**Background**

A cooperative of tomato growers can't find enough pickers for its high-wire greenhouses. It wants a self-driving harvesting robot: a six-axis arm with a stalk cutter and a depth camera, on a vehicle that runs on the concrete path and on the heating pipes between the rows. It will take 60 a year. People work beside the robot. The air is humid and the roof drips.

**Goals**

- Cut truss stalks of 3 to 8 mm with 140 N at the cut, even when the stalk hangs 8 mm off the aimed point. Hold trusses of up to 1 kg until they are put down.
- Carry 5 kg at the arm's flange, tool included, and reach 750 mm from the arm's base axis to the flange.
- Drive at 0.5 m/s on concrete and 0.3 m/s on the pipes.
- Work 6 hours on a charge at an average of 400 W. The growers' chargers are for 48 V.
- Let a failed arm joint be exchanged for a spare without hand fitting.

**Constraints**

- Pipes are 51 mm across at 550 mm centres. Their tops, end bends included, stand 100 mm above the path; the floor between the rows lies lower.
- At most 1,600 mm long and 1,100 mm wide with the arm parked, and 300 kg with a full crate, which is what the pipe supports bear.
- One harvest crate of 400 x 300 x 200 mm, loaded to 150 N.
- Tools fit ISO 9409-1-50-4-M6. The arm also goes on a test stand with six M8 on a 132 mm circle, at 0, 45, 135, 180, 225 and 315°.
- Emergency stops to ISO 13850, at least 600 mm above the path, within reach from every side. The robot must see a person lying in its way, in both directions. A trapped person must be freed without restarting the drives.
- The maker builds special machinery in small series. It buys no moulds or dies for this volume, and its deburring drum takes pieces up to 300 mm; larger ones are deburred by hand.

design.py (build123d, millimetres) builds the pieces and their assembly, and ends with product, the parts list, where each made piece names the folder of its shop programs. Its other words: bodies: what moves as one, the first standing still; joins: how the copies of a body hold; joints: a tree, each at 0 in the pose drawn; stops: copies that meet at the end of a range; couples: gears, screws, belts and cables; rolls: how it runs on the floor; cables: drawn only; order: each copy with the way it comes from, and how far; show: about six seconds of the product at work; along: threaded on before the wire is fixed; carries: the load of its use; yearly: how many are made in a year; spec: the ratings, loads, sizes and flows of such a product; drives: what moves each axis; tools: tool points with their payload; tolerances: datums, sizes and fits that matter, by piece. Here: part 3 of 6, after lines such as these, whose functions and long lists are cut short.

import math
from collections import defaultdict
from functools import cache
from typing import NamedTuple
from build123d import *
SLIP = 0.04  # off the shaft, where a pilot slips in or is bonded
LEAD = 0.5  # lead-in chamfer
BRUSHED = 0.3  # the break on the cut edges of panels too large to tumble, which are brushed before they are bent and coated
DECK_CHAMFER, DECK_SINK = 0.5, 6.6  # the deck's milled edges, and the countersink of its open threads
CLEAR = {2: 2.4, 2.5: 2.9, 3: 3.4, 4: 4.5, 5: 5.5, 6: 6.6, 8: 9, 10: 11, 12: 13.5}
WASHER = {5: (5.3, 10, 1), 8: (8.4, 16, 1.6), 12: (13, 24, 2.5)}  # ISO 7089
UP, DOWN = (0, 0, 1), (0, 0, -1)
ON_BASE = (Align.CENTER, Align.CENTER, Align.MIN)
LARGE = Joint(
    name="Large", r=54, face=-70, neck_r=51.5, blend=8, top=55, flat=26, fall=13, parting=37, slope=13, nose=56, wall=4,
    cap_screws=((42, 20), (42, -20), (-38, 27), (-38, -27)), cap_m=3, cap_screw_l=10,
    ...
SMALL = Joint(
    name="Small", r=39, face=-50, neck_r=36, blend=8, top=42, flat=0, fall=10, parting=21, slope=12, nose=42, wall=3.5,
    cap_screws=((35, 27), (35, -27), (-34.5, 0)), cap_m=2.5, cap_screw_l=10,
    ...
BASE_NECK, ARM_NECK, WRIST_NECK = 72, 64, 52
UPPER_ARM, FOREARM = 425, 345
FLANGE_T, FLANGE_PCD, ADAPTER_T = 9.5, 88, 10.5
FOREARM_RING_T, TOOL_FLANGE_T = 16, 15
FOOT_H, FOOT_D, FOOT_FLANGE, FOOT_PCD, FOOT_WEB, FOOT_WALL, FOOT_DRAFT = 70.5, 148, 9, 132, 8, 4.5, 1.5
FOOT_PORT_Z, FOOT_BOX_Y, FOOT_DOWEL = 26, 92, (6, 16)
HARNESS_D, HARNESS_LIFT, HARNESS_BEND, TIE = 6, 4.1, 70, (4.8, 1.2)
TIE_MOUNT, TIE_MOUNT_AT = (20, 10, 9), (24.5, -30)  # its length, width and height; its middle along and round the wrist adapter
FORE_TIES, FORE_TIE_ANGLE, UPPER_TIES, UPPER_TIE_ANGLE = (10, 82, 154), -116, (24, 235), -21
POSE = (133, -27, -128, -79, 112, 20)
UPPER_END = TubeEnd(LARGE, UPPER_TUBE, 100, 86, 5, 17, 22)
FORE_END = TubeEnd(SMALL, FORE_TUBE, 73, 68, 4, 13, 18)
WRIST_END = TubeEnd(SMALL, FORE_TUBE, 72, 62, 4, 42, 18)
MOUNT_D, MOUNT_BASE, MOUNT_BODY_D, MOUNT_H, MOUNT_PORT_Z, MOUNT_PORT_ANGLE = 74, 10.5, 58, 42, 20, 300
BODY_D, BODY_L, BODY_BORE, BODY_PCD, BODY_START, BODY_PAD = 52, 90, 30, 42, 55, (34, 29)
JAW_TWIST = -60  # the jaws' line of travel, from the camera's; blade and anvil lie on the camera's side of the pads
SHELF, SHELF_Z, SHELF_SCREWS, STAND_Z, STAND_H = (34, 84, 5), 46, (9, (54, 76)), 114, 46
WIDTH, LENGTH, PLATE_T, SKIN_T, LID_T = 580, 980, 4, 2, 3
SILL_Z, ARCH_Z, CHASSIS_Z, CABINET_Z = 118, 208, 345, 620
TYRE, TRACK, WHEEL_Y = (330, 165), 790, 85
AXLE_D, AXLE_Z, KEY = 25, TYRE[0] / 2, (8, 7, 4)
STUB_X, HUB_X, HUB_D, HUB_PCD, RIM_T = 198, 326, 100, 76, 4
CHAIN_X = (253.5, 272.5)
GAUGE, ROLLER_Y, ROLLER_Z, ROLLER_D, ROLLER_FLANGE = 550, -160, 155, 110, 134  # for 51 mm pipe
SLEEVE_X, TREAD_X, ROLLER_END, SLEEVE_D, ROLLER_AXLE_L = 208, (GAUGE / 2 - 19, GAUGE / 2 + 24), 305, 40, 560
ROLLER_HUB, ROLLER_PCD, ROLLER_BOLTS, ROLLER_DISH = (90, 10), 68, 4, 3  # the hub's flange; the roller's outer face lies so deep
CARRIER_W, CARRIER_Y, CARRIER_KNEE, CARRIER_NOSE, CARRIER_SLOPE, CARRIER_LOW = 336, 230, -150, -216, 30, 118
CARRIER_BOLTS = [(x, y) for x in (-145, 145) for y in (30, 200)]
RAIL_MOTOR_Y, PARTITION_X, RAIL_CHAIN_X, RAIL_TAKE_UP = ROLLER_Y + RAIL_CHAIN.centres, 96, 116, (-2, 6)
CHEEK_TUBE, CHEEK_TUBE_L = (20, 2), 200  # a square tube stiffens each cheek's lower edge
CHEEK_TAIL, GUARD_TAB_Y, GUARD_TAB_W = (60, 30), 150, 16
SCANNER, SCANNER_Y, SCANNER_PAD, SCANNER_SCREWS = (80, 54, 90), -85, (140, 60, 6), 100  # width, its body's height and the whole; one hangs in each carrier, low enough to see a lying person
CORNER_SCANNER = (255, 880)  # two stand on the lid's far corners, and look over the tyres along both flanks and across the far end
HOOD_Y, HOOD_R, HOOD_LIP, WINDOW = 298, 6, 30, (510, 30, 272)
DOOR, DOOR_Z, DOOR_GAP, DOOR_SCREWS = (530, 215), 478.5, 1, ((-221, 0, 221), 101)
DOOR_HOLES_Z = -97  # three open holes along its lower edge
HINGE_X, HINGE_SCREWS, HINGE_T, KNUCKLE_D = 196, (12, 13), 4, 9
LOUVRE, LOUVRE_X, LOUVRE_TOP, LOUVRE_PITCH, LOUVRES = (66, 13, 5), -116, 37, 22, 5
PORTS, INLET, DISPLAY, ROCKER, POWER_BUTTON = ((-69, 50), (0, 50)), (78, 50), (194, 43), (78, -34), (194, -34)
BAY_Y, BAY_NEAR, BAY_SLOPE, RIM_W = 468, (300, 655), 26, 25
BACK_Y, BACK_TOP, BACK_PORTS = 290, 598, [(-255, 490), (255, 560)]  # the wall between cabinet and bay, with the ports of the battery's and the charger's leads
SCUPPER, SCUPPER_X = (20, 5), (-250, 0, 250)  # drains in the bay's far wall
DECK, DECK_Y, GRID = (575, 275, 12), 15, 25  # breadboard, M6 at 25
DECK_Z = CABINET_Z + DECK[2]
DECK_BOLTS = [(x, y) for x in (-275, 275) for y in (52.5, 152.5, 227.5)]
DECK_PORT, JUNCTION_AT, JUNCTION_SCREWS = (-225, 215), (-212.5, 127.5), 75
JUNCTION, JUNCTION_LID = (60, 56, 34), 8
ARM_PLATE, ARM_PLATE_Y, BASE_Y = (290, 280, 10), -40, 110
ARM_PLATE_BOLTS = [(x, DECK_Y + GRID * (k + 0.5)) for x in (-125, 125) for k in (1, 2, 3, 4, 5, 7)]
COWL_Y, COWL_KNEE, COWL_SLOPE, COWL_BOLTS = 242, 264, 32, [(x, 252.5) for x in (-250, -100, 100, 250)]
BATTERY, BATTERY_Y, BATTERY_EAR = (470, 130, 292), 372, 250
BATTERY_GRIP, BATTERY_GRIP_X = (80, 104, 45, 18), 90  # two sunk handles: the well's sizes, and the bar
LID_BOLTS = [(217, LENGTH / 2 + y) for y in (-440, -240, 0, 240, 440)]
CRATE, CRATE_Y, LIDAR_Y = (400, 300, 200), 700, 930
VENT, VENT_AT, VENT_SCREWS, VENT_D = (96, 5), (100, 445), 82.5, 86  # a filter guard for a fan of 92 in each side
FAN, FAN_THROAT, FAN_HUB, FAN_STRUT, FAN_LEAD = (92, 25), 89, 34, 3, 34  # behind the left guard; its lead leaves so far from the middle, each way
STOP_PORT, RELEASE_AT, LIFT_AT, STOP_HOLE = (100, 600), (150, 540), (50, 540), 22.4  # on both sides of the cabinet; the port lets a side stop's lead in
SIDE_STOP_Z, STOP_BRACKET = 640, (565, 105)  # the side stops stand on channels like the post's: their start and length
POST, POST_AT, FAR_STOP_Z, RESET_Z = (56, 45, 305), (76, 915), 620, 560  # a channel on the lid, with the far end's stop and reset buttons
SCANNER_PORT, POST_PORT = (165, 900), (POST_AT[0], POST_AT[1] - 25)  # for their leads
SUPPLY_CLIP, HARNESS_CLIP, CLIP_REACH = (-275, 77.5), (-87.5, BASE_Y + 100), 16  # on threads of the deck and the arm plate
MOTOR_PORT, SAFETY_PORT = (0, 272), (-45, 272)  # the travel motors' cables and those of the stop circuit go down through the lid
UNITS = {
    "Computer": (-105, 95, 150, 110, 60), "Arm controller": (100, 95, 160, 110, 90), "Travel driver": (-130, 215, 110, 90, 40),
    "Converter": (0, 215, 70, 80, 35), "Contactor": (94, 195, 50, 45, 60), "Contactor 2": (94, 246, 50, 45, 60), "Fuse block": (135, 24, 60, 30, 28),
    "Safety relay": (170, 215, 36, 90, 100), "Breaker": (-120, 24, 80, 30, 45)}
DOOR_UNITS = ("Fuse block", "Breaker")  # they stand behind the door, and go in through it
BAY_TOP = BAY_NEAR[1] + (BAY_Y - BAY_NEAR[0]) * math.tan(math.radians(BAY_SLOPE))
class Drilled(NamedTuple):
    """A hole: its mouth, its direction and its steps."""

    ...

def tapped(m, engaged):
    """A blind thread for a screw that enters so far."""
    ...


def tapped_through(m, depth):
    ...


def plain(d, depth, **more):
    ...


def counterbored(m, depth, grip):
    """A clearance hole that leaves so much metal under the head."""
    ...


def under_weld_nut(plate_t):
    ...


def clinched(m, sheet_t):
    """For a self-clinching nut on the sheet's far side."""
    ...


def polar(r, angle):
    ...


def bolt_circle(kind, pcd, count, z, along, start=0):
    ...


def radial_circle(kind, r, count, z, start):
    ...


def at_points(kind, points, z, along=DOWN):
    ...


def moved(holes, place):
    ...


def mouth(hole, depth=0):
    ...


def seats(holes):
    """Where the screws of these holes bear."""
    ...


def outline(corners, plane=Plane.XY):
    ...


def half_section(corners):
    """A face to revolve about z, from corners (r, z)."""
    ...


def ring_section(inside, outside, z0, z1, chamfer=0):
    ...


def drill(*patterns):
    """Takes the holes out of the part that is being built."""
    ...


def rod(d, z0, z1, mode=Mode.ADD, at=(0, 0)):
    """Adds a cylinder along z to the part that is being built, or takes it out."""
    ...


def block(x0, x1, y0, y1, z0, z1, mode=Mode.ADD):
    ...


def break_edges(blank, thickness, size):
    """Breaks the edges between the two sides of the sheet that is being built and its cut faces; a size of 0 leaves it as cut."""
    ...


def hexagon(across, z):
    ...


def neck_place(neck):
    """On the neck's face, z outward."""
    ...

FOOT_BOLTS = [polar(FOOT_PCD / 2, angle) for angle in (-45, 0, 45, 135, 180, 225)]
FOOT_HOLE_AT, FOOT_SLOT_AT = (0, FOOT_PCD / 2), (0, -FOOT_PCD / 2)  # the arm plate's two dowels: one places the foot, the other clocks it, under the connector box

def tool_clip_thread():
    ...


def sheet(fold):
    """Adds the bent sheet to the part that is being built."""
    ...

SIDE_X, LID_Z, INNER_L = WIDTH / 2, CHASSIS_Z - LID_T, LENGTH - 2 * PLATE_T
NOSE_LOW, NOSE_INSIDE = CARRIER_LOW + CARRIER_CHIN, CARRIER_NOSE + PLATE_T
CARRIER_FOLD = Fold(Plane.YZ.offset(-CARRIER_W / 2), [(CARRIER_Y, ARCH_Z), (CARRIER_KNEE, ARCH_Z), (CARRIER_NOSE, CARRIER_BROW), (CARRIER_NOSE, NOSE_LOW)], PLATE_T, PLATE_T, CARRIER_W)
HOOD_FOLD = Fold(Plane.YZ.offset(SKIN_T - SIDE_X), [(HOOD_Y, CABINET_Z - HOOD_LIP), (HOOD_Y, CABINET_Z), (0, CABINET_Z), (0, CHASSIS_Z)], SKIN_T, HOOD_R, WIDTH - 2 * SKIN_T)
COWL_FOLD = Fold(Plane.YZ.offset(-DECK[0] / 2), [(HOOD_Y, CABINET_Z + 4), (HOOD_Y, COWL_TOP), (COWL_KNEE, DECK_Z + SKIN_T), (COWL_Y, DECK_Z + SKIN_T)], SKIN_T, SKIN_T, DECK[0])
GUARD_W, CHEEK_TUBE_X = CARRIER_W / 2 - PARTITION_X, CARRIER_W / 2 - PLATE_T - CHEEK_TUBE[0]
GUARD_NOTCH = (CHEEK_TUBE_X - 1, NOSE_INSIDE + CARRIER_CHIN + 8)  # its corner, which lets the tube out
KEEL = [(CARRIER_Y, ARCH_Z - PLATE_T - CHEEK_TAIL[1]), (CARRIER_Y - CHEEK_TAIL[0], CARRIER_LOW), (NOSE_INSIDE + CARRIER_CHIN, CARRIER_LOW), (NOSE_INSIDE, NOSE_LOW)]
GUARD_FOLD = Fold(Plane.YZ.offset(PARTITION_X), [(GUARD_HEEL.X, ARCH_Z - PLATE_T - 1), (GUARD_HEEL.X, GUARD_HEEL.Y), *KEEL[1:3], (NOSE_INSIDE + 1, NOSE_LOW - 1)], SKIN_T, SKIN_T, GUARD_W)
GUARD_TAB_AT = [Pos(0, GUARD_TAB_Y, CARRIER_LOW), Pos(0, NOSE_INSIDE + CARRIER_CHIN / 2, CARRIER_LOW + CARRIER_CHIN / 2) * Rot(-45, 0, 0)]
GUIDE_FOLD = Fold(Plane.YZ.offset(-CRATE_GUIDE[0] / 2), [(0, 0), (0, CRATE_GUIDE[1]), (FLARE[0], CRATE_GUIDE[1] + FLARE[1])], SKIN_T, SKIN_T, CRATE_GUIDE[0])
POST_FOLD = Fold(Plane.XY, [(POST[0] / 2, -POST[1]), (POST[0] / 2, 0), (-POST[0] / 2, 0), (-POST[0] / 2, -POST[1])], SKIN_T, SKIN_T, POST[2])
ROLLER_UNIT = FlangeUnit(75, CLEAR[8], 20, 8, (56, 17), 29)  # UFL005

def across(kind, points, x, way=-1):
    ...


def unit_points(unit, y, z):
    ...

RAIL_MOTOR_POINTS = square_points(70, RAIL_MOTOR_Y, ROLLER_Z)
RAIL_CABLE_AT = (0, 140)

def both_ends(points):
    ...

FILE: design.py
STUB_END = TRACK / 2 + RIM_T  # flush with the hub, so that the end bolt clamps its washer on the axle
STUB_KEYS = [(sum(CHAIN_X) / 2, 32), (STUB_END - 28, 40)]
ROLLER_KEYS = [(RAIL_CHAIN_X + 8, 20), (SLEEVE_X + 36, 40), (-SLEEVE_X - 36, 40)]
KEY_TOP = AXLE_D / 2 - KEY[2] + KEY[1]


def keyseats(keys):
    """Takes seats for DIN 6885 keys out of the axle that is being built, on its -x side."""
    with BuildSketch(Plane.YZ.offset(KEY[2] - AXLE_D / 2)) as slots:
        for z, length in keys:
            with Locations((0, z)):
                SlotOverall(length, KEY[0], rotation=90)
    extrude(slots.sketch, KEY[1], dir=(-1, 0, 0), mode=Mode.SUBTRACT)


def keyed_bore(z0, z1, d=AXLE_D, width=KEY[0], top=KEY_TOP + 0.3):
    rod(d, z0, z1, Mode.SUBTRACT)
    block(-top, 0, -width / 2, width / 2, z0, z1, Mode.SUBTRACT)


@cache
def make_key(length):
    with BuildPart() as key:
        with BuildSketch(Plane.YZ.offset(-KEY_TOP)):
            SlotOverall(length - 0.2, KEY[0] - 0.02, rotation=90)
        extrude(amount=KEY[1])
    return key.part


def stub_thread():
    return at_points(tapped(10, 17), [(0, 0)], STUB_END)


def axle_section(start, end):
    return [(0, start), (AXLE_D / 2 - 0.01, start, 1), (AXLE_D / 2 - 0.01, end, 1), (0, end)]


@cache
def make_stub_axle():
    with BuildPart() as axle:
        revolve(half_section(axle_section(STUB_X, STUB_END)), Axis.Z)
        keyseats(STUB_KEYS)
        drill(stub_thread())
    return axle.part


def roller_axle_threads():
    return [Drilled((0, 0, side * ROLLER_AXLE_L / 2), (0, 0, -side), **tapped(10, 17)) for side in (-1, 1)]


@cache
def make_roller_axle():
    with BuildPart() as axle:
        revolve(half_section(axle_section(-ROLLER_AXLE_L / 2, ROLLER_AXLE_L / 2)), Axis.Z)
        keyseats(ROLLER_KEYS)
        drill(roller_axle_threads())
    return axle.part


def hub_section():
    face = TRACK / 2
    return [(AXLE_D / 2, HUB_X, LEAD), (21, HUB_X, 1), (21, face - 14), (HUB_D / 2, face - 14, 1), (HUB_D / 2, face, 1), (22.45, face), (22.45, face + RIM_T, LEAD), (AXLE_D / 2, face + RIM_T, LEAD)]


def hub_threads():
    return bolt_circle(tapped_through(10, 14), HUB_PCD, 4, TRACK / 2, DOWN, 45)


@cache
def make_wheel_hub():
    with BuildPart() as hub:
        revolve(half_section(hub_section()), Axis.Z)
        keyed_bore(HUB_X, TRACK / 2 + RIM_T)
        drill(hub_threads())
    return hub.part


@cache
def make_hub_washer():
    with BuildPart() as washer:
        revolve(ring_section(10.5, 35, 0, 4), Axis.Z)
    return washer.part


def rim_bolt_holes():
    return bolt_circle(plain(CLEAR[10], RIM_T), HUB_PCD, 4, RIM_T, DOWN, 45)


@cache
def make_rim():
    with BuildPart() as rim:
        revolve(half_section([(22.5, 0), (73, 0), (73, -60, 3), (88, -60), (88, -57), (76, -57), (76, 57), (88, 57), (88, 60), (73, 60, 3), (73, RIM_T), (22.5, RIM_T)]), Axis.Z)
        drill(rim_bolt_holes())
    return rim.part


TREAD_ROWS, TREAD_DEPTH = 30, 8


@cache
def make_tyre():
    r, half = TYRE[0] / 2, TYRE[1] / 2
    zigzag = [(5 * (-1) ** k, 22 * k) for k in range(-4, 5)]
    groove = Solid.extrude(outline([(y - 4, z) for y, z in zigzag] + [(y + 4, z) for y, z in zigzag[::-1]], Plane.YZ.offset(r - TREAD_DEPTH)), (12, 0, 0))
    with BuildPart() as tyre:
        with BuildSketch(Plane.XZ):
            with BuildLine():
                Polyline((88, 57), (76, 57), (76, -57), (88, -57))
                ThreePointArc((88, -57), (125, -half), (r - 6, 11 - half))
                ThreePointArc((r - 6, 11 - half), (r, 0), (r - 6, half - 11))
                ThreePointArc((r - 6, half - 11), (125, half), (88, 57))
            make_face()
        revolve(axis=Axis.Z)
        with PolarLocations(0, TREAD_ROWS, 180 / TREAD_ROWS):
            add(groove, mode=Mode.SUBTRACT)
    return tyre.part


def roller_hub_section():
    """It ends flush with the axle, whose length so sets the gauge."""
    r, (flange, thickness), face, end = SLEEVE_D / 2, ROLLER_HUB, TREAD_X[0], ROLLER_AXLE_L / 2
    return [(AXLE_D / 2, SLEEVE_X, LEAD), (r, SLEEVE_X, 1), (r, face - thickness), (flange / 2, face - thickness, 1), (flange / 2, face, LEAD),
            (r - SLIP / 2, face), (r - SLIP / 2, end, LEAD), (AXLE_D / 2, end, LEAD)]


def roller_thread():
    return radial_circle(tapped_through(8, (SLEEVE_D - AXLE_D) / 2 + 0.5), SLEEVE_D / 2, 1, SLEEVE_X + 24, 0)


def roller_hub_threads():
    return bolt_circle(tapped_through(8, ROLLER_HUB[1]), ROLLER_PCD, ROLLER_BOLTS, TREAD_X[0], DOWN, 45)


@cache
def make_roller_hub():
    with BuildPart() as hub:
        revolve(half_section(roller_hub_section()), Axis.Z)
        keyed_bore(SLEEVE_X, ROLLER_AXLE_L / 2)
        drill(roller_thread(), roller_hub_threads())
    return hub.part


ROLLER_FACE = ROLLER_END - ROLLER_DISH


def roller_section():
    """For a 51 mm heating pipe, with the flange outside."""
    r, (inner, outer) = ROLLER_D / 2, TREAD_X
    return [(SLEEVE_D / 2, inner, 1), (r, inner, 1.5), (r, outer - 1), (ROLLER_FLANGE / 2, outer + 1), (ROLLER_FLANGE / 2, ROLLER_END, 1),
            (r - 9, ROLLER_END, 1), (r - 9, ROLLER_FACE), (SLEEVE_D / 2, ROLLER_FACE, 1)]


def roller_bolt_holes():
    return bolt_circle(plain(CLEAR[8], ROLLER_FACE - TREAD_X[0]), ROLLER_PCD, ROLLER_BOLTS, ROLLER_FACE, DOWN, 45)


@cache
def make_roller():
    with BuildPart() as roller:
        revolve(half_section(roller_section()), Axis.Z)
        drill(roller_bolt_holes())
    return roller.part


KEYWAYS = {14: (5, 2.3), 19: (6, 2.8), AXLE_D: (KEY[0], 3.3)}  # DIN 6885: width, and depth in the hub


def sprocket_thread(c, bore):
    return radial_circle(tapped_through(5, 6.3), bore / 2 + 6, 1, (c.hub - c.tooth) / 2, 90)


@cache
def make_sprocket(c, bore, rows=(0,)):
    """rows: the planes of its teeth"""
    root, flank, tip = c.r - c.roller / 2, c.r - c.roller / 4, c.r + c.back - 0.9
    tooth = [(root, -0.42), (flank, -0.2), (tip, -0.06), (tip, 0.06), (flank, 0.2), (root, 0.42)]
    teeth_outline = [polar(radius, (k + share) * 360 / c.teeth) for k in range(c.teeth) for radius, share in tooth]
    with BuildPart() as sprocket:
        for z in rows:
            extrude(outline(teeth_outline, Plane.XY.offset(z - c.tooth / 2)), c.tooth, dir=UP)
        rod(bore + 12, -c.tooth / 2, c.hub - c.tooth / 2)
        keyed_bore(-c.tooth, c.hub, bore, KEYWAYS[bore][0], bore / 2 + KEYWAYS[bore][1])
        drill(sprocket_thread(c, bore))
    return sprocket.part


@cache
def make_chain(c):
    """Drawn as one band, with the links' plates beside the teeth"""
    with BuildPart() as chain:
        for outside, width, mode in ((c.r + c.back, c.width, Mode.ADD), (c.r + c.back - 0.85, c.tooth + 0.5, Mode.SUBTRACT), (c.r - c.back + 0.2, c.width, Mode.SUBTRACT)):
            with BuildSketch():
                with Locations((0, c.centres / 2)):
                    SlotCenterToCenter(c.centres, 2 * outside, rotation=90)
            extrude(amount=width / 2, both=True, mode=mode)
    return chain.part


class Gearmotor(NamedTuple):
    size: float
    length: float
    pilot: float
    pcd: float
    m: float
    shaft: tuple


WHEEL_MOTOR = Gearmotor(90, 205, 80, 100, 6, (19, 42))
RAIL_MOTOR = Gearmotor(62, 180, 40, 70, 5, (14, 36))


def gearmotor_threads(g):
    return bolt_circle(tapped(g.m, 2 * g.m), g.pcd, 4, 0, DOWN, 45)


@cache
def make_gearmotor(g):
    with BuildPart() as motor:
        with BuildSketch():
            RectangleRounded(g.size, g.size, 4)
        extrude(amount=-0.4 * g.length)
        rod(g.size - 8, -g.length, 0)
        rod(g.pilot, 0, 3)
        rod(g.shaft[0] + 0.1, -20, 3, Mode.SUBTRACT)
        drill(gearmotor_threads(g))
    return motor.part


@cache
def make_gearmotor_shaft(g):
    d, length = g.shaft
    width, depth = KEYWAYS[d]
    with BuildPart() as shaft:
        rod(d - 0.02, -20, length)
        block(0.3 - d / 2 - depth, 0, 0.01 - width / 2, width / 2 - 0.01, 12, length - 3)
    return shaft.part


def sensor_holes(kind, y):
    return [Drilled((x, y, NOSE_LOW + 11), (0, 1, 0), **kind) for x in (105, 135)]


@cache
def make_carrier_hood(edge=BRUSHED):
    with BuildPart() as hood:
        sheet(CARRIER_FOLD)
        break_edges(hood, PLATE_T, edge)
        drill(at_points(plain(CLEAR[8], PLATE_T), CARRIER_BOLTS, ARCH_Z), at_points(plain(30, PLATE_T), [RAIL_CABLE_AT], ARCH_Z), sensor_holes(tapped_through(4, PLATE_T), CARRIER_NOSE))
    return hood.part


def rail_motor_holes():
    return across(plain(CLEAR[5], PLATE_T), RAIL_MOTOR_POINTS, PLATE_T)


def carrier_section():
    """What a wall fills inside the hood, round the axle."""
    top, nose, shift = ARCH_Z - PLATE_T, NOSE_INSIDE, math.tan(math.radians(CARRIER_SLOPE / 2))
    brow = top - (CARRIER_KNEE + PLATE_T * shift - nose) * math.tan(math.radians(CARRIER_SLOPE))
    with BuildSketch(Plane.YZ) as sketch:
        Polygon(*KEEL[::-1], (CARRIER_Y, top), (CARRIER_KNEE + PLATE_T * shift, top), (nose, brow), align=None)
        fillet([v for v in sketch.vertices() if v.X < 0 and v.Y > NOSE_LOW + 1], PLATE_T + 1)
        fillet(sketch.vertices().group_by(Axis.Y)[0], PLATE_T)
        with Locations((ROLLER_Y, ROLLER_Z)):
            Circle(17, mode=Mode.SUBTRACT)
    return sketch.sketch


def take_up_slots(points, width):
    """Cuts slots along which the rail motor slides to tighten its chain."""
    near, far = RAIL_TAKE_UP
    with BuildSketch(Plane.YZ) as slots:
        with Locations([(y + (near + far) / 2, z) for y, z in points]):
            SlotCenterToCenter(far - near, width)
    extrude(slots.sketch, PLATE_T, dir=(1, 0, 0), mode=Mode.SUBTRACT)


@cache
def make_carrier_cheek(edge=BRUSHED):
    """A driver reaches the rail motor's screws through its four slots"""
    section = carrier_section()
    with BuildPart() as cheek:
        extrude(section, PLATE_T, dir=(1, 0, 0))
        break_edges(cheek, PLATE_T, edge)
        take_up_slots(RAIL_MOTOR_POINTS, CLEAR[6])
        drill(across(under_weld_nut(PLATE_T), unit_points(ROLLER_UNIT, ROLLER_Y, ROLLER_Z), PLATE_T))
    return cheek.part


@cache
def make_cheek_tube():
    side, wall = CHEEK_TUBE
    with BuildPart() as tube:
        with BuildSketch():
            RectangleRounded(side, side, wall + 1)
            RectangleRounded(side - 2 * wall, side - 2 * wall, 1, mode=Mode.SUBTRACT)
        extrude(amount=CHEEK_TUBE_L)
    return tube.part


@cache
def make_carrier_partition(edge=BRUSHED):
    """Carries the rail motor"""
    section = carrier_section()
    with BuildPart() as partition:
        extrude(section, PLATE_T, dir=(1, 0, 0))
        break_edges(partition, PLATE_T, edge)
        take_up_slots(RAIL_MOTOR_POINTS, CLEAR[5])
        take_up_slots([(RAIL_MOTOR_Y, ROLLER_Z)], RAIL_MOTOR.pilot + 0.5)
    return partition.part


def across_guard(kind, z):
    return at_points(kind, [((PARTITION_X + PLATE_T + CHEEK_TUBE_X) / 2 + side * 12, 0) for side in (-1, 1)], z, UP)


def guard_holes():
    return [hole for at in GUARD_TAB_AT for hole in moved(across_guard(plain(CLEAR[4], SKIN_T), -SKIN_T), at)]


def guard_tab_threads():
    return across_guard(tapped_through(4, PLATE_T), 0)


@cache
def make_guard_tab():
    """Stands out from the partition, and takes the guard's screws"""
    with BuildPart() as tab:
        block(PARTITION_X + PLATE_T, CHEEK_TUBE_X, -GUARD_TAB_W / 2, GUARD_TAB_W / 2, 0, PLATE_T)
        drill(guard_tab_threads())
    return tab.part


@cache
def make_chain_guard(edge=BRUSHED):
    """Shuts the rail chain's compartment from below and from behind"""
    with BuildPart() as guard:
        sheet(GUARD_FOLD)
        block(GUARD_NOTCH[0], CARRIER_W, CARRIER_NOSE, GUARD_NOTCH[1], 0, ARCH_Z, Mode.SUBTRACT)
        break_edges(guard, SKIN_T, edge)
        drill(guard_holes())
    return guard.part


@cache
def make_rail_sensor():
    """Measures straight down: the floor drops away when the vehicle is on the rails, and the pipes' end bend passes 26 below."""
    low = NOSE_LOW - 16
    with BuildPart() as sensor:
        block(95, 145, CARRIER_NOSE - 12, CARRIER_NOSE, low, NOSE_LOW + 22)
        fillet(sensor.edges().filter_by(Axis.Y), 3)
        for x in (112, 128):
            rod(8, low, low + 1, Mode.SUBTRACT, (x, CARRIER_NOSE - 6))  # its two lenses
        drill(sensor_holes(plain(CLEAR[4], 12), CARRIER_NOSE - 12))
    return sensor.part


def scanner_holes(kind, z):
    return at_points(kind, [(side * SCANNER_SCREWS / 2, 0) for side in (-1, 1)], z)


def scanner_pad_threads():
    return scanner_holes(tapped_through(5, SCANNER_PAD[2]), SCANNER_PAD[2])

@cache
def make_scanner_pad():
    """Under each carrier's hood, and on the lid's far corners"""
    with BuildPart() as pad:
        with BuildSketch():
            RectangleRounded(*SCANNER_PAD[:2], 5)
        extrude(amount=SCANNER_PAD[2])
        drill(scanner_pad_threads())
    return pad.part


@cache
def make_scanner():
    """It scans 76 from its base: 122 above the floor under a carrier's nose, and 427 above it on the lid"""
    width, body, height = SCANNER
    with BuildPart() as scanner:
        with BuildSketch():
            RectangleRounded(width, width, 10)
        extrude(amount=body)
        with Locations((0, 0, body)):
            Cone(width / 2 - 10, width / 2 - 2, height - body, align=ON_BASE)
        block(-SCANNER_SCREWS / 2 - 8, SCANNER_SCREWS / 2 + 8, -15, 15, 0, EAR_T)
        drill(scanner_holes(plain(CLEAR[5], EAR_T), EAR_T))
    return scanner.part


# ================================================================ cabinet, deck and bay
def unit_ears(name):
    x, y, length = UNITS[name][:3]
    return [(x + side * (length / 2 + 6.5), y) for side in (-1, 1)]


UNIT_POINTS = [p for name in UNITS for p in unit_ears(name)]
BATTERY_POINTS = [(sx * BATTERY_EAR, BATTERY_Y + sy * 35) for sx in (-1, 1) for sy in (-1, 1)]
LIDAR_POINTS = [(x, LIDAR_Y) for x in (-44, 44)]
LIDAR_PORT = (0, LIDAR_Y - 55)
LID_PORTS = [MOTOR_PORT, SAFETY_PORT, LIDAR_PORT, POST_PORT, *[(side * SCANNER_PORT[0], SCANNER_PORT[1]) for side in (-1, 1)]]
EAR_T = 3


def ear_holes(m):
    return at_points(clinched(m, LID_T), BATTERY_POINTS if m == 6 else UNIT_POINTS + LIDAR_POINTS, CHASSIS_Z)


def lid_holes():
    return at_points(plain(CLEAR[6], LID_T), both_ends(LID_BOLTS), CHASSIS_Z)


@cache
def make_chassis_lid(edge=BRUSHED):
    with BuildPart() as lid:
        block(-SIDE_X, SIDE_X, 0, LENGTH, LID_Z, CHASSIS_Z)
        break_edges(lid, LID_T, edge)
        drill(lid_holes(), ear_holes(5), ear_holes(6), at_points(plain(24, LID_T), LID_PORTS, CHASSIS_Z))
    return lid.part


def post_button_holes():
    return [Drilled((0, 0, z - CHASSIS_Z), (0, -1, 0), **plain(STOP_HOLE, SKIN_T)) for z in (FAR_STOP_Z, RESET_Z)]


@cache
def make_button_post(edge=BRUSHED):
    """Holds the far end's stop button above the 600 of ISO 13850"""
    with BuildPart() as post:
        sheet(POST_FOLD)
        break_edges(post, SKIN_T, edge)
        drill(post_button_holes())
    return post.part


def stop_bracket_hole():
    return [Drilled((0, 0, SIDE_STOP_Z - STOP_BRACKET[0]), (0, -1, 0), **plain(STOP_HOLE, SKIN_T))]


@cache
def make_stop_bracket():
    """Holds a side's stop button above the cabinet's edge"""
    with BuildPart() as bracket:
        sheet(POST_FOLD._replace(length=STOP_BRACKET[1]))
        drill(stop_bracket_hole())
    return bracket.part


def hinge_holes(kind, side, y):
    """side: 1 in the door, -1 in its frame."""
    z = DOOR_Z - DOOR[1] / 2 + side * HINGE_SCREWS[1]
    return [Drilled((sx * HINGE_X + dx, y, z), (0, 1, 0), **kind) for sx in (-1, 1) for dx in (-HINGE_SCREWS[0], HINGE_SCREWS[0])]


def deck_nut_holes():
    return at_points(clinched(6, SKIN_T), DECK_BOLTS, CABINET_Z)


@cache
def make_cabinet_hood(edge=BRUSHED):
    with BuildPart() as hood:
        sheet(HOOD_FOLD)
        with BuildSketch(Plane.XZ.offset(-2 * SKIN_T)):
            with Locations((0, DOOR_Z)):
                RectangleRounded(DOOR[0] + 2 * DOOR_GAP, DOOR[1] + 2 * DOOR_GAP, 1)
        extrude(amount=3 * SKIN_T, mode=Mode.SUBTRACT)
        with BuildSketch(Plane.XY.offset(CABINET_Z)):
            with Locations((0, (WINDOW[1] + WINDOW[2]) / 2)):
                RectangleRounded(WINDOW[0], WINDOW[2] - WINDOW[1], 10)
            with Locations([(x, y + 5) for name in DOOR_UNITS for x, y in unit_ears(name)]):
                SlotOverall(20, 10, rotation=90)  # lets a driver through to their screws
        extrude(amount=-SKIN_T, mode=Mode.SUBTRACT)
        break_edges(hood, SKIN_T, edge)
        drill(hinge_holes(clinched(4, SKIN_T), -1, 0), deck_nut_holes())
    return hood.part


def vent_points():
    return [(x, y) for x in (-VENT_SCREWS / 2, VENT_SCREWS / 2) for y in (-VENT_SCREWS / 2, VENT_SCREWS / 2)]


def vent_nut_holes(x, way):
    return across(clinched(4, SKIN_T), [(VENT_AT[0] + y, VENT_AT[1] + z) for y, z in vent_points()], x, way)


def vent_guard_holes():
    return at_points(plain(CLEAR[4], VENT[1]), vent_points(), VENT[1])


@cache
def make_vent_guard():
    """Its filter mat is left out"""
    with BuildPart() as guard:
        with BuildSketch():
            RectangleRounded(VENT[0], VENT[0], 6)
            with GridLocations(7, 0, 9, 1):
                SlotOverall(56, 4, rotation=90, mode=Mode.SUBTRACT)
        extrude(amount=VENT[1])
        drill(vent_guard_holes())
    return guard.part


@cache
def make_fan():
    """Blows filtered air into the cabinet. Its frame, struts and hub are drawn without the blades"""
    size, depth = FAN
    with BuildPart() as fan:
        with BuildSketch():
            RectangleRounded(size, size, 4)
            Circle(FAN_THROAT / 2, mode=Mode.SUBTRACT)
        extrude(amount=depth)
        with BuildSketch(Plane.XY.offset(depth)):
            with PolarLocations(FAN_THROAT / 4, 4, 45):
                Rectangle(size / 2, FAN_STRUT)
        extrude(amount=-FAN_STRUT)
        rod(FAN_HUB, 1, depth)
        drill(at_points(plain(CLEAR[4], depth), vent_points(), depth))
    return fan.part


@cache
def make_cabinet_side(edge=BRUSHED):
    """Above its vent, three holes take a side stop's lead and the brake release buttons: the arm's two on the left, the vehicle's on the right, where one hole is plugged"""
    with BuildPart() as side:
        with BuildSketch(Plane.YZ) as sketch:
            Polygon((0, CHASSIS_Z), (BAY_Y, CHASSIS_Z), (BAY_Y, BAY_TOP), BAY_NEAR, (COWL_Y, CABINET_Z), (0, CABINET_Z), align=None)
            fillet([v for v in sketch.vertices() if v.X < 1 and v.Y > CHASSIS_Z + 1], HOOD_R + SKIN_T)
            with Locations(RELEASE_AT):
                Circle(STOP_HOLE / 2, mode=Mode.SUBTRACT)
            with Locations(VENT_AT):
                Circle(VENT_D / 2, mode=Mode.SUBTRACT)
        extrude(amount=SKIN_T)
        break_edges(side, SKIN_T, edge)
        drill(vent_nut_holes(0, 1), across(plain(24, SKIN_T), [STOP_PORT], 0, 1), across(plain(STOP_HOLE, SKIN_T), [LIFT_AT], 0, 1))
    return side.part


def back_ports():
    return [Drilled((x, BACK_Y + SKIN_T, z), (0, -1, 0), **plain(24, SKIN_T)) for x, z in BACK_PORTS]


@cache
def make_cabinet_back():
    """Keeps the open bay's wet from the electrics; their air leaves over its top, behind the hood's lip"""
    with BuildPart() as back:
        block(SKIN_T - SIDE_X, SIDE_X - SKIN_T, BACK_Y, BACK_Y + SKIN_T, CHASSIS_Z, BACK_TOP)
        drill(back_ports())
    return back.part


@cache
def make_bay_wall(edge=BRUSHED):
    with BuildPart() as wall:
        block(SKIN_T - SIDE_X, SIDE_X - SKIN_T, BAY_Y - SKIN_T, BAY_Y, CHASSIS_Z, BAY_TOP - SKIN_T * math.tan(math.radians(BAY_SLOPE)))
        with Locations([(x, BAY_Y, CHASSIS_Z) for x in SCUPPER_X]):
            Box(SCUPPER[0], 4 * SKIN_T, SCUPPER[1], align=ON_BASE, mode=Mode.SUBTRACT)
        break_edges(wall, SKIN_T, edge)
    return wall.part


RIM_L = (BAY_Y - BAY_NEAR[0]) / math.cos(math.radians(BAY_SLOPE))


@cache
def make_bay_rim(edge=BRUSHED):
    """Flat, from the bay's near end."""
    with BuildPart() as rim:
        with BuildSketch() as sketch:
            half = [(SIDE_X - RIM_W, RIM_L - RIM_W), (SIDE_X - RIM_W, 0), (SIDE_X, 0), (SIDE_X, RIM_L)]
            Polygon(*half, *[(-x, y) for x, y in half[::-1]], align=None)
            fillet(sketch.vertices(), 2)
        extrude(amount=SKIN_T)
        break_edges(rim, SKIN_T, edge)
        drill(at_points(plain(4, SKIN_T), [(x, RIM_L - 15) for x in (-252, 252)], SKIN_T))
    return rim.part


def door_screw_holes(kind, y):
    return [Drilled((x, y, DOOR_Z + DOOR_SCREWS[1]), (0, 1, 0), **kind) for x in DOOR_SCREWS[0]]


@cache
def make_door_jamb(edge=BRUSHED):
    top = DOOR_Z + DOOR[1] / 2
    with BuildPart() as jamb:
        block(-DOOR[0] / 2, DOOR[0] / 2, SKIN_T, 2 * SKIN_T, top - 15, top + 15)
        break_edges(jamb, SKIN_T, edge)
        drill(door_screw_holes(clinched(4, SKIN_T), SKIN_T))
    return jamb.part


DOOR_PLACE = Pos(0, SKIN_T, DOOR_Z) * Rot(90, 0, 0)
PORT_D, INLET_D, INLET_SCREWS, BUTTON_D, DISPLAY_CUT, ROCKER_CUT = 22, 26, 40, 16.2, (54, 30), (20, 34)


def louvre_places():
    return [(LOUVRE_X, LOUVRE_TOP - LOUVRE_PITCH * k) for k in range(LOUVRES)]


def inlet_holes(kind, z):
    return at_points(kind, [(INLET[0] + side * INLET_SCREWS / 2, INLET[1]) for side in (-1, 1)], z)


def door_holes():
    rounds = [(PORT_D, PORTS), (INLET_D, [INLET]), (BUTTON_D, [POWER_BUTTON]), (CLEAR[4], [(x, z) for x in DOOR_SCREWS[0] for z in (DOOR_SCREWS[1], DOOR_HOLES_Z)])]
    nuts = moved(hinge_holes(clinched(4, SKIN_T), 1, 0), DOOR_PLACE.inverse()) + inlet_holes(clinched(3, SKIN_T), SKIN_T)
    return nuts + [hole for d, points in rounds for hole in at_points(plain(d, SKIN_T), points, SKIN_T)]


def louvre_hood(z):
    length, width, height = LOUVRE
    slope = Solid.extrude(outline([(-width / 2, z), (width / 2, z), (-width / 2, z + height)], Plane.YZ.offset(-length / 2)), (length, 0, 0))
    ends = Solid.extrude(outline([(-length / 2, z), (length / 2, z), (length / 2 - height, z + height), (height - length / 2, z + height)], Plane.XZ.offset(width)), (0, 2 * width, 0))
    return (slope & ends).solid()


@cache
def make_door():
    """Flat, with its outside up."""
    with BuildPart() as door:
        with BuildSketch():
            Rectangle(*DOOR)
            for at, size in ((DISPLAY, DISPLAY_CUT), (ROCKER, ROCKER_CUT)):
                with Locations(at):
                    Rectangle(*size, mode=Mode.SUBTRACT)
        extrude(amount=SKIN_T)
        break_edges(door, SKIN_T, BRUSHED)
        with Locations(louvre_places()):
            add(louvre_hood(SKIN_T))
            add(louvre_hood(0), mode=Mode.SUBTRACT)
        drill(door_holes())
    return door.part


def hinge_leaf_holes(side):
    return at_points(plain(CLEAR[4], HINGE_T), [(sx * HINGE_SCREWS[0], side * HINGE_SCREWS[1]) for sx in (-1, 1)], HINGE_T)


HINGE_AXIS = Pos(0, 0, HINGE_T + 1) * Rot(0, 90, 0)


@cache
def make_hinge_leaf(side):
    """side: 1 on the door, with the middle knuckle; -1 on its frame, with the outer ones and the pin."""
    half, length, middle = HINGE_SCREWS[0] + 8, HINGE_SCREWS[1] + 8, 8
    inner, outer = [(-middle, middle)], [(-half, -middle - 0.1), (middle + 0.1, half)]
    with BuildPart() as leaf:
        with BuildSketch():
            RectangleRounded(2 * half, 2 * length, 3)
        extrude(amount=HINGE_T)
        block(-half, half, side * 0.3, -side * length, 0, HINGE_T, Mode.SUBTRACT)
        with Locations(HINGE_AXIS):
            for start, end in outer if side > 0 else inner:
                rod(KNUCKLE_D + 0.6, start - 0.1, end + 0.1, Mode.SUBTRACT)
            for start, end in inner if side > 0 else outer:
                rod(KNUCKLE_D, start, end)
            rod(4 + SLIP * (side > 0), -half, half, Mode.SUBTRACT if side > 0 else Mode.ADD)
        drill(hinge_leaf_holes(side))
    return leaf.part


@cache
def make_blanking_plug():
    r = PORT_D / 2
    with BuildPart() as plug:
        revolve(half_section([(0, 1.5), (r + 1.5, 1.5, 0.7), (r + 1.5, 0), (r - 0.05, 0), (r - 0.05, -SKIN_T), (r + 0.35, -SKIN_T), (r - 0.6, -7), (r - 1.4, -7), (r - 1.2, 0), (0, 0)]), Axis.Z)
    return plug.part


@cache
def make_snap_in(cut, depth, raised):
    """A panel meter or switch with a spring catch at each end; raised: its window or rocker."""
    x, y = cut[0] / 2 - 0.1, cut[1] / 2 - 0.1
    with BuildPart() as unit:
        with BuildSketch():
            RectangleRounded(cut[0] + 5, cut[1] + 5, 2)
        extrude(amount=2.5)
        block(-x, x, -y, y, -depth, 0)
        block(2 - x, x - 2, 2 - y, y - 2, 2.5, 2.5 + raised, Mode.ADD if raised > 0 else Mode.SUBTRACT)
        for side in (-1, 1):
            extrude(outline([(side * x, -SKIN_T), (side * (x + 0.5), -SKIN_T), (side * x, -8)], Plane.XZ.offset(-4)), 8, dir=(0, -1, 0))
            block(side * (x - 1), side * (x - 2), -y, y, -depth, 0, Mode.SUBTRACT)
    return unit.part


@cache
def make_charging_inlet():
    with BuildPart() as inlet:
        with BuildSketch():
            SlotCenterToCenter(INLET_SCREWS, 10)
            RectangleRounded(32, 29, 6)
        extrude(amount=3)
        rod(INLET_D - 0.4, -25, 8)
        drill(at_points(plain(CLEAR[3], 3), [(side * INLET_SCREWS / 2, 0) for side in (-1, 1)], 3))
    return inlet.part


@cache
def make_power_button():
    with BuildPart() as button:
        revolve(half_section([(0, -28), (8, -28), (8, 0), (11.5, 0), (11.5, 2, 1), (7, 2), (7, 3, 0.4), (0, 3)]), Axis.Z)
    return button.part


@cache
def make_stop_button():
    with BuildPart() as button:
        revolve(half_section([(0, -40), (11, -40), (11, 0), (15, 0), (15, 9), (10, 9), (10, 16), (20, 16), (20, 28, 5), (0, 28)]), Axis.Z)
    return button.part


@cache
def make_panel_nut(d):
    with BuildPart() as nut:
        extrude(hexagon(d + 4, 0), 4, dir=UP)
        rod(d, 0, 4, Mode.SUBTRACT)
    return nut.part


@cache
def make_flush_button():
    with BuildPart() as button:
        revolve(half_section([(0, -40), (11, -40), (11, 0), (14, 0), (14, 3, 1.5), (9, 3), (9, 2), (0, 2)]), Axis.Z)
    return button.part


def deck_grid():
    """It is left out under the arm plate and the cowl"""
    points = [(GRID * i, DECK_Y + GRID * (k + 0.5)) for k in range(DECK[1] // GRID) for i in range(-11, 12)]
    return [(x, y) for x, y in points if abs(x) > ARM_PLATE[0] / 2 and y < COWL_Y and (x, y) not in DECK_BOLTS and math.dist((x, y), DECK_PORT) > 20]


def deck_threads():
    """The deck is the cabinet's roof: its threads are blind, but for those that a sealed screw fills"""
    used = [*ARM_PLATE_BOLTS, *COWL_BOLTS, SUPPLY_CLIP, *[(JUNCTION_AT[0] + side * JUNCTION_SCREWS / 2, JUNCTION_AT[1]) for side in (-1, 1)]]
    return at_points({**tapped(6, 5), "sink": DECK_SINK}, [p for p in deck_grid() if p not in used], DECK_Z) + at_points(tapped_through(6, DECK[2]), used, DECK_Z)


def deck_bolt_holes():
    return at_points(counterbored(6, DECK[2], 5.5), DECK_BOLTS, DECK_Z)


@cache
def make_deck():
    with BuildPart() as deck:
        with BuildSketch(Plane.XY.offset(CABINET_Z)):
            with Locations((0, DECK_Y + DECK[1] / 2)):
                RectangleRounded(*DECK[:2], 4)
            with Locations(DECK_PORT):
                Circle(14, mode=Mode.SUBTRACT)
        extrude(amount=DECK[2])
        drill(deck_bolt_holes())
        chamfer(deck.faces().sort_by(Axis.Z)[-1].edges(), DECK_CHAMFER)
        drill(deck_threads())
    return deck.part


@cache
def make_grommet(hole, thickness):
    r = hole / 2
    with BuildPart() as grommet:
        revolve(half_section([(r - 2.5, 2), (r + 2, 2, 1), (r + 2, 0), (r, 0), (r, -thickness), (r + 0.7, -thickness), (r - 1, -thickness - 2), (r - 2.5, -thickness - 2)]), Axis.Z)
    return grommet.part


PLATE_Z = DECK_Z + ARM_PLATE[2]


def arm_plate_holes():
    return at_points(plain(CLEAR[6], ARM_PLATE[2]), ARM_PLATE_BOLTS, PLATE_Z)


def arm_plate_threads():
    spare = [(GRID * k, ARM_PLATE_Y + GRID) for k in range(-5, 6)] + [(side * GRID * k, y) for side in (-1, 1) for k, y in ((5, ARM_PLATE_Y + 2 * GRID), (4, ARM_PLATE_Y + ARM_PLATE[1] - GRID / 2))]
    return moved(at_points(tapped_through(8, ARM_PLATE[2]), FOOT_BOLTS, PLATE_Z), Pos(0, BASE_Y)) + at_points(tapped_through(6, ARM_PLATE[2]), [HARNESS_CLIP, *spare], PLATE_Z)


def arm_plate_dowels():
    return moved(at_points(plain(FOOT_DOWEL[0], ARM_PLATE[2], ream=True), [FOOT_HOLE_AT, FOOT_SLOT_AT], PLATE_Z), Pos(0, BASE_Y))


@cache
def make_arm_plate():
    with BuildPart() as plate:
        with BuildSketch(Plane.XY.offset(DECK_Z)):
            with Locations((0, ARM_PLATE_Y + ARM_PLATE[1] / 2)):
                RectangleRounded(*ARM_PLATE[:2], 3)
        extrude(amount=ARM_PLATE[2])
        drill(arm_plate_holes(), arm_plate_threads(), arm_plate_dowels())
    return plate.part


def cowl_holes():
    return at_points(plain(CLEAR[6], SKIN_T), COWL_BOLTS, DECK_Z + SKIN_T)


@cache
def make_cowl(edge=BRUSHED):
    """The orange panel between deck and bay, with its four slots."""
    with BuildPart() as cowl:
        sheet(COWL_FOLD)
        with BuildSketch(Plane.XY.moved(Pos(0, COWL_KNEE, DECK_Z + SKIN_T) * Rot(COWL_SLOPE, 0, 0))):
            with Locations([(x, y) for x in (-243, 243) for y in (13, 21)]):
                SlotOverall(42, 4)
        extrude(amount=-SKIN_T, mode=Mode.SUBTRACT)
        break_edges(cowl, SKIN_T, edge)
        drill(cowl_holes())
    return cowl.part


@cache
def make_crate_guide():
    """Its flare leads a crate that is set down up to 12 aside into its place"""
    with BuildPart() as guide:
        sheet(GUIDE_FOLD)
    return guide.part


@cache
def make_crate():
    length, width, height = CRATE
    with BuildPart() as crate:
        with BuildSketch():
            RectangleRounded(length, width, 10)
        extrude(amount=height)
        with BuildSketch(Plane.XY.offset(4)):
            RectangleRounded(length - 7, width - 7, 7)
        extrude(amount=height, mode=Mode.SUBTRACT)
        with BuildSketch(Plane.XZ):
            with Locations((0, 0.5 * height)), GridLocations(32, 70, 11, 2):
                Rectangle(14, 55)
        extrude(amount=width, both=True, mode=Mode.SUBTRACT)
        with BuildSketch(Plane.YZ):
            with Locations((0, height - 35)):
                SlotOverall(100, 30)
        extrude(amount=length, both=True, mode=Mode.SUBTRACT)
    return crate.part


@cache
def make_case(length, width, height):
    """A bought unit of the electrics, with an ear at each end"""
    with BuildPart() as case:
        block(-length / 2, length / 2, -width / 2, width / 2, 0, height)
        block(-length / 2 - 13, length / 2 + 13, -10, 10, 0, EAR_T)
        drill(at_points(plain(CLEAR[5], EAR_T), [(side * (length / 2 + 6.5), 0) for side in (-1, 1)], EAR_T))
    return case.part


def junction_holes():
    return at_points(plain(CLEAR[6], EAR_T), [(side * JUNCTION_SCREWS / 2, 0) for side in (-1, 1)], EAR_T)


@cache
def make_climate_sensor():
    """The grey box on the deck: a lid on four screws, a light dome on top and a ribbed probe at its side."""
    length, width, height = JUNCTION
    with BuildPart() as box:
        with BuildSketch():
            RectangleRounded(length, width, 4)
        extrude(amount=height)
        with BuildSketch(Plane.XY.offset(height - JUNCTION_LID)):
            RectangleRounded(length + 2, width + 2, 5)
            RectangleRounded(length - 1.2, width - 1.2, 3.4, mode=Mode.SUBTRACT)
        extrude(amount=-0.6, mode=Mode.SUBTRACT)
        for corner in GridLocations(length - 11, width - 11, 2, 2):
            rod(6.5, height - 3, height, Mode.SUBTRACT, tuple(corner.position)[:2])
            rod(5, height - 3, height - 1, at=tuple(corner.position)[:2])
        block(-JUNCTION_SCREWS / 2 - 5, JUNCTION_SCREWS / 2 + 5, 4 - width / 2, width / 2 - 4, 0, EAR_T)
        with Locations((0, 0, height - 4)):
            Sphere(11)
        with BuildSketch(Plane.XZ.offset(width / 2)):
            with Locations((0, 16)):
                Circle(7)
                with PolarLocations(7, 8):
                    Rectangle(1.5, 1.5, mode=Mode.SUBTRACT)
        extrude(amount=26)
        drill(junction_holes())
    return box.part


PLUG_AT = (-158, 28)


@cache
def make_battery():
    (length, width, height), (well_x, well_y, well_z, bar) = BATTERY, BATTERY_GRIP
    with BuildPart() as battery:
        with BuildSketch():
            RectangleRounded(length, width, 6)
        extrude(amount=height)
        block(-BATTERY_EAR - 10, BATTERY_EAR + 10, -50, 50, 0, EAR_T)
        block(PLUG_AT[0] - 16, PLUG_AT[0] + 16, PLUG_AT[1] - 7, PLUG_AT[1] + 7, height - 18, height, Mode.SUBTRACT)
        with Locations([(side * BATTERY_GRIP_X, 0, height - well_z) for side in (-1, 1)]):
            Box(well_x, well_y, well_z, align=ON_BASE, mode=Mode.SUBTRACT)
            with Locations((0, 0, well_z - bar / 2 - 1)):
                Cylinder(bar / 2, well_y, rotation=(90, 0, 0))
        drill(at_points(plain(CLEAR[6], EAR_T), [(x, y - BATTERY_Y) for x, y in BATTERY_POINTS], EAR_T))
    return battery.part


@cache
def make_battery_plug():
    """Its T handle is the robot's isolator."""
    with BuildPart() as plug:
        block(-16, 16, -7, 7, -18, 0)
        with BuildSketch(Plane.XZ) as side:
            half = [(19, 0), (19, 22), (7, 22), (9, 46), (28, 46), (28, 60)]
            Polygon(*half, *[(-x, z) for x, z in half[::-1]], align=None)
            fillet(side.vertices().filter_by_position(Axis.Y, 10, 70), 2)
        extrude(amount=8, both=True)
    return plug.part


@cache
def make_lidar():
    with BuildPart() as lidar:
        revolve(half_section([(0, 0), (36, 0), (36, 28), (33, 28), (33, 46), (35, 46), (35, 54, 3), (0, 54)]), Axis.Z)
        block(-52, 52, -10, 10, 0, EAR_T)
        drill(at_points(plain(CLEAR[5], EAR_T), [(x, 0) for x, _ in LIDAR_POINTS], EAR_T))
    return lidar.part


@cache
def make_p_clip(d, span):
    """Holds a cable, or two that lie so far apart, beside its screw"""
    with BuildPart() as clip:
        with BuildSketch(Plane.XZ):
            with Locations((CLIP_REACH, d / 2 + 1)):
                RectangleRounded(span + d + 2, d + 2, d / 2 + 0.9)
            Polygon((-7, 0), (CLIP_REACH, 0), (CLIP_REACH, 2), (-7, 2), align=None)
            with Locations((CLIP_REACH, d / 2 + 1)):
                RectangleRounded(span + d, d, d / 2 - 0.1, mode=Mode.SUBTRACT)
        extrude(amount=6.5, both=True)
        drill(at_points(plain(CLEAR[6], 2), [(0, 0)], 2))
    return clip.part


@cache
def make_harness_tie():
    with BuildPart() as tie:
        with BuildSketch():
            SlotCenterToCenter(HARNESS_D, HARNESS_D + 2, rotation=90)
            SlotCenterToCenter(HARNESS_D, HARNESS_D, rotation=90, mode=Mode.SUBTRACT)
        extrude(amount=1.25, both=True)
        block(HARNESS_D / 2 + 0.5, HARNESS_D / 2 + 4, -2, 2, -2, 2)
    return tie.part


@cache
def make_tie_mount():
    """It sticks on the wrist adapter's cone, between two flutes."""
    (length, width, height), e = TIE_MOUNT, WRIST_END
    low, taper = e.base + 1.5, (e.d / 2 - 1.5 - e.top_d / 2) / (e.height - e.base - 1.5)

    def over_cone(*corners):
        return half_section([(e.d / 2 - 1.5 - taper * (TIE_MOUNT_AT[0] + z - low) + rise, TIE_MOUNT_AT[0] + z) for rise, z in corners])

    half = [(0, length / 2), (2, length / 2), (2, length / 2 - 3), (height, length / 2 - 4)]
    with BuildPart() as mount:
        revolve(over_cone(*half, *[(rise, -z) for rise, z in half[::-1]]), Axis.Z)
        revolve(over_cone((3, -3), (3, 3), (5, 3), (5, -3)), Axis.Z, mode=Mode.SUBTRACT)
        block(0, e.d, -width / 2, width / 2, 0, e.height, Mode.INTERSECT)
    return mount.part


@cache
def make_cable_tie(tube_d):
    """Drawn tight round a link's tube and the harness, which lies on its +x side."""
    r, reach = tube_d / 2, tube_d / 2 + HARNESS_LIFT
    lean = math.degrees(math.acos((r - HARNESS_D) / reach))
    with BuildPart() as tie:
        for grow, mode in ((TIE[1], Mode.ADD), (0, Mode.SUBTRACT)):
            (ax, ay), (bx, by) = polar(r + grow, lean), polar(HARNESS_D + grow, lean)
            with BuildSketch():
                with BuildLine():
                    ThreePointArc((ax, ay), (-r - grow, 0), (ax, -ay))
                    Line((ax, -ay), (reach + bx, -by))
                    ThreePointArc((reach + bx, -by), (reach + HARNESS_D + grow, 0), (reach + bx, by))
                    Line((reach + bx, by), (ax, ay))
                make_face()
            extrude(amount=TIE[0] / 2, both=True, mode=mode)
        block(reach + HARNESS_D + 0.5, reach + HARNESS_D + 6, -3, 3, -3.5, 3.5)
    return tie.part


# ================================================================ places
def square_to(direction):
    """The frame of a housing whose neck points back along z, with its cap in this direction."""
    return Location(Plane((0, 0, 0), x_dir=UP, z_dir=direction))


FLIP = Rot(180, 0, 0)
FOOT_AT = Pos(0, BASE_Y, PLATE_Z)
OUT_1 = FOOT_AT * Pos(0, 0, FOOT_H + FLANGE_T - LARGE.face)
CASE_1 = OUT_1 * Rot(0, 0, POSE[0])
OUT_2 = CASE_1 * neck_place(BASE_NECK) * Pos(0, 0, -LARGE.face)
CASE_2 = OUT_2 * Rot(0, 0, 180 + POSE[1])
CASE_3 = CASE_2 * Pos(UPPER_ARM, 0, 0) * Rot(0, 0, 180)
OUT_3 = CASE_3 * Rot(0, 0, 90 + POSE[2])
ADAPTER_AT = OUT_3 * Pos(0, 0, LARGE.face - FLANGE_T)
CASE_4 = ADAPTER_AT * Pos(0, 0, -ADAPTER_T - WRIST_NECK) * square_to((0, -1, 0))
OUT_4 = CASE_4 * Rot(0, 0, 180 + POSE[3])
CASE_5 = OUT_4 * Pos(0, 0, -FOREARM) * square_to((-1, 0, 0))
OUT_5 = CASE_5 * Rot(0, 0, POSE[4])
CASE_6 = OUT_5 * Pos(0, 0, SMALL.face - WRIST_NECK) * square_to((1, 0, 0))
OUT_6 = CASE_6 * Rot(0, 0, POSE[5] - 22.5)
UPPER_AT = CASE_2 * neck_place(ARM_NECK)
FORE_AT = OUT_4 * Pos(0, 0, SMALL.face - FOREARM_RING_T) * FLIP
TOOL_AT = CASE_6 * Rot(0, 0, POSE[5]) * Pos(0, 0, SMALL.face - TOOL_FLANGE_T) * Rot(0, 180, 0)
GUIDE_AT = TOOL_AT * Pos(0, 0, MOUNT_H + BODY_L) * Rot(0, 0, JAW_TWIST)
SHELF_AT = TOOL_AT * Pos(0, BODY_PAD[1], 0) * Rot(-90, 0, 0)
TOOL_CLIP_AT = SHELF_AT * Pos(tool_clip_thread()[0].at)
STAND_AT = SHELF_AT * Pos(0, -STAND_Z, SHELF[2])
CAMERA_AT = STAND_AT * Pos(0, 0, STAND_H)
FORE_TIE_AT = [FORE_AT * Pos(0, 0, FORE_END.height + z) * Rot(0, 0, FORE_TIE_ANGLE) for z in FORE_TIES]
UPPER_TIE_AT = [UPPER_AT * Pos(0, 0, UPPER_END.height + z) * Rot(0, 0, UPPER_TIE_ANGLE) for z in UPPER_TIES]
HERE, SWAP = Location(), Pos(0, LENGTH, 0) * Rot(0, 0, 180)
CARRIER_PAD_AT = Pos(0, SCANNER_Y, ARCH_Z - PLATE_T) * FLIP
CORNER_PADS_AT = [Pos(side * CORNER_SCANNER[0], CORNER_SCANNER[1], CHASSIS_Z) * Rot(0, 0, 90) for side in (-1, 1)]
STOP_BRACKETS_AT = [Pos(side * (SIDE_X + POST[1]), STOP_PORT[0], STOP_BRACKET[0]) * Rot(0, 0, -90 * side) for side in (-1, 1)]
OUTWARD = Rot(0, 90, 0)
RIM_AT = Pos(0, *BAY_NEAR) * Rot(BAY_SLOPE, 0, 0)
DOOR_FACE = DOOR_PLACE * Pos(0, 0, SKIN_T)

# ================================================================ what goes where, and in which order
# All screws but those of the covers and the door are set with medium threadlocker.
# The screws inside the joints and on the arm's flanges are of class 12.9. Encoder rings are set with a compound of low strength, and come off again.
# Flange sealant goes under the heads of the joints' ring screws, on spigots and flange faces, behind the connector box, under the deck and round the cables in its grommet and in those of the side stops.
PLACES, BODIES, STANDARD = defaultdict(list), defaultdict(list, chassis=[]), {}
JOINS, JOINTS, COUPLES, DRIVES, WHEELS = [], [], [], [], []
NORMS = {"Cap screw": "ISO4762", "Sunk screw": "ISO10642", "Button screw": "ISO7380", "Bolt": "ISO4017", "Set screw": "ISO4026"}


def point(frame, *at):
    return tuple(round(v, 3) for v in (frame * Pos(*at or (0, 0, 0))).position)


def way(frame, direction=UP):
    return tuple(round(v, 6) for v in (frame * Pos(direction)).position - frame.position)


def copy_of(piece, place, body="chassis", **joins):
    """Lists a copy and gives its name; joins: glue=, press=, weld= the copy or copies that it is joined to."""
    PLACES[piece].append(place)
    name = f"{piece}-{len(PLACES[piece])}"
    BODIES[body].append(name)
    JOINS.extend([name, other, kind] for kind, others in joins.items() for other in ([others] if isinstance(others, str) else others))
    return name


def step(copies, frame=HERE, direction=UP, travel=40):
    return {"put": [copies] if isinstance(copies, str) else copies, "from": way(frame, direction), "travel": travel}


def first(copy):
    return {"put": [copy] if isinstance(copy, str) else copy}


def group(name, steps, frame=HERE, direction=UP, travel=60):
    return [{"group": name, "steps": steps}, step(f"@{name}", frame, direction, travel)]


def fasten(kind, m, length, frame, places, body="chassis"):
    """The steps that drive these screws, one for each direction."""
    piece = f"{kind} M{m}x{length}"
    STANDARD[piece] = {"bought": f"{NORMS[kind]} M{m}x{length}"}
    steps = {}
    for place in places:
        heading = way(frame * place)
        steps.setdefault(tuple(round(v, 3) for v in heading), step([], frame * place, UP, length + 1))["put"].append(copy_of(piece, frame * place, body))
    return list(steps.values())


def fasten_from_aside(m, length, frame, holes, body="chassis"):
    """Cap screws round a tube, a barrel or a cap, which come in from the side."""
    steps = [s for seat in seats(holes) for s in fasten("Cap screw", m, length, frame, [seat], body)]
    return [{"put": s["put"], "path": [way(frame, (0, 0, length + h.bore_depth + 1)), way(frame, (h.at[0], h.at[1], 0))]} for s, h in zip(steps, holes)]


def washers(m, frame, places, travel):
    return step([copy_of(f"Washer M{m}", frame * place) for place in places], frame * places[0], UP, travel)


def fasten_on_washers(kind, m, length, frame, places):
    return [washers(m, frame, places, length + 1), *fasten(kind, m, length, frame, [place * Pos(0, 0, WASHER[m][2]) for place in places])]


def dowels(size, frame, holes, body, into, inside=None, kind="Dowel"):
    """The steps that press pins into these holes: so far, or by half their length."""
    d, length = size
    places = [frame * mouth(h, inside or length / 2) for h in holes]
    return [step(copy_of(f"{kind} {d}x{length}", at, body, press=into), at, UP, length + 1) for at in places]


def hinge(name, on, moves, frame, **more):
    JOINTS.append({"name": name, "type": "hinge", "on": on, "moves": moves, "at": point(frame), "axis": way(frame), **more})
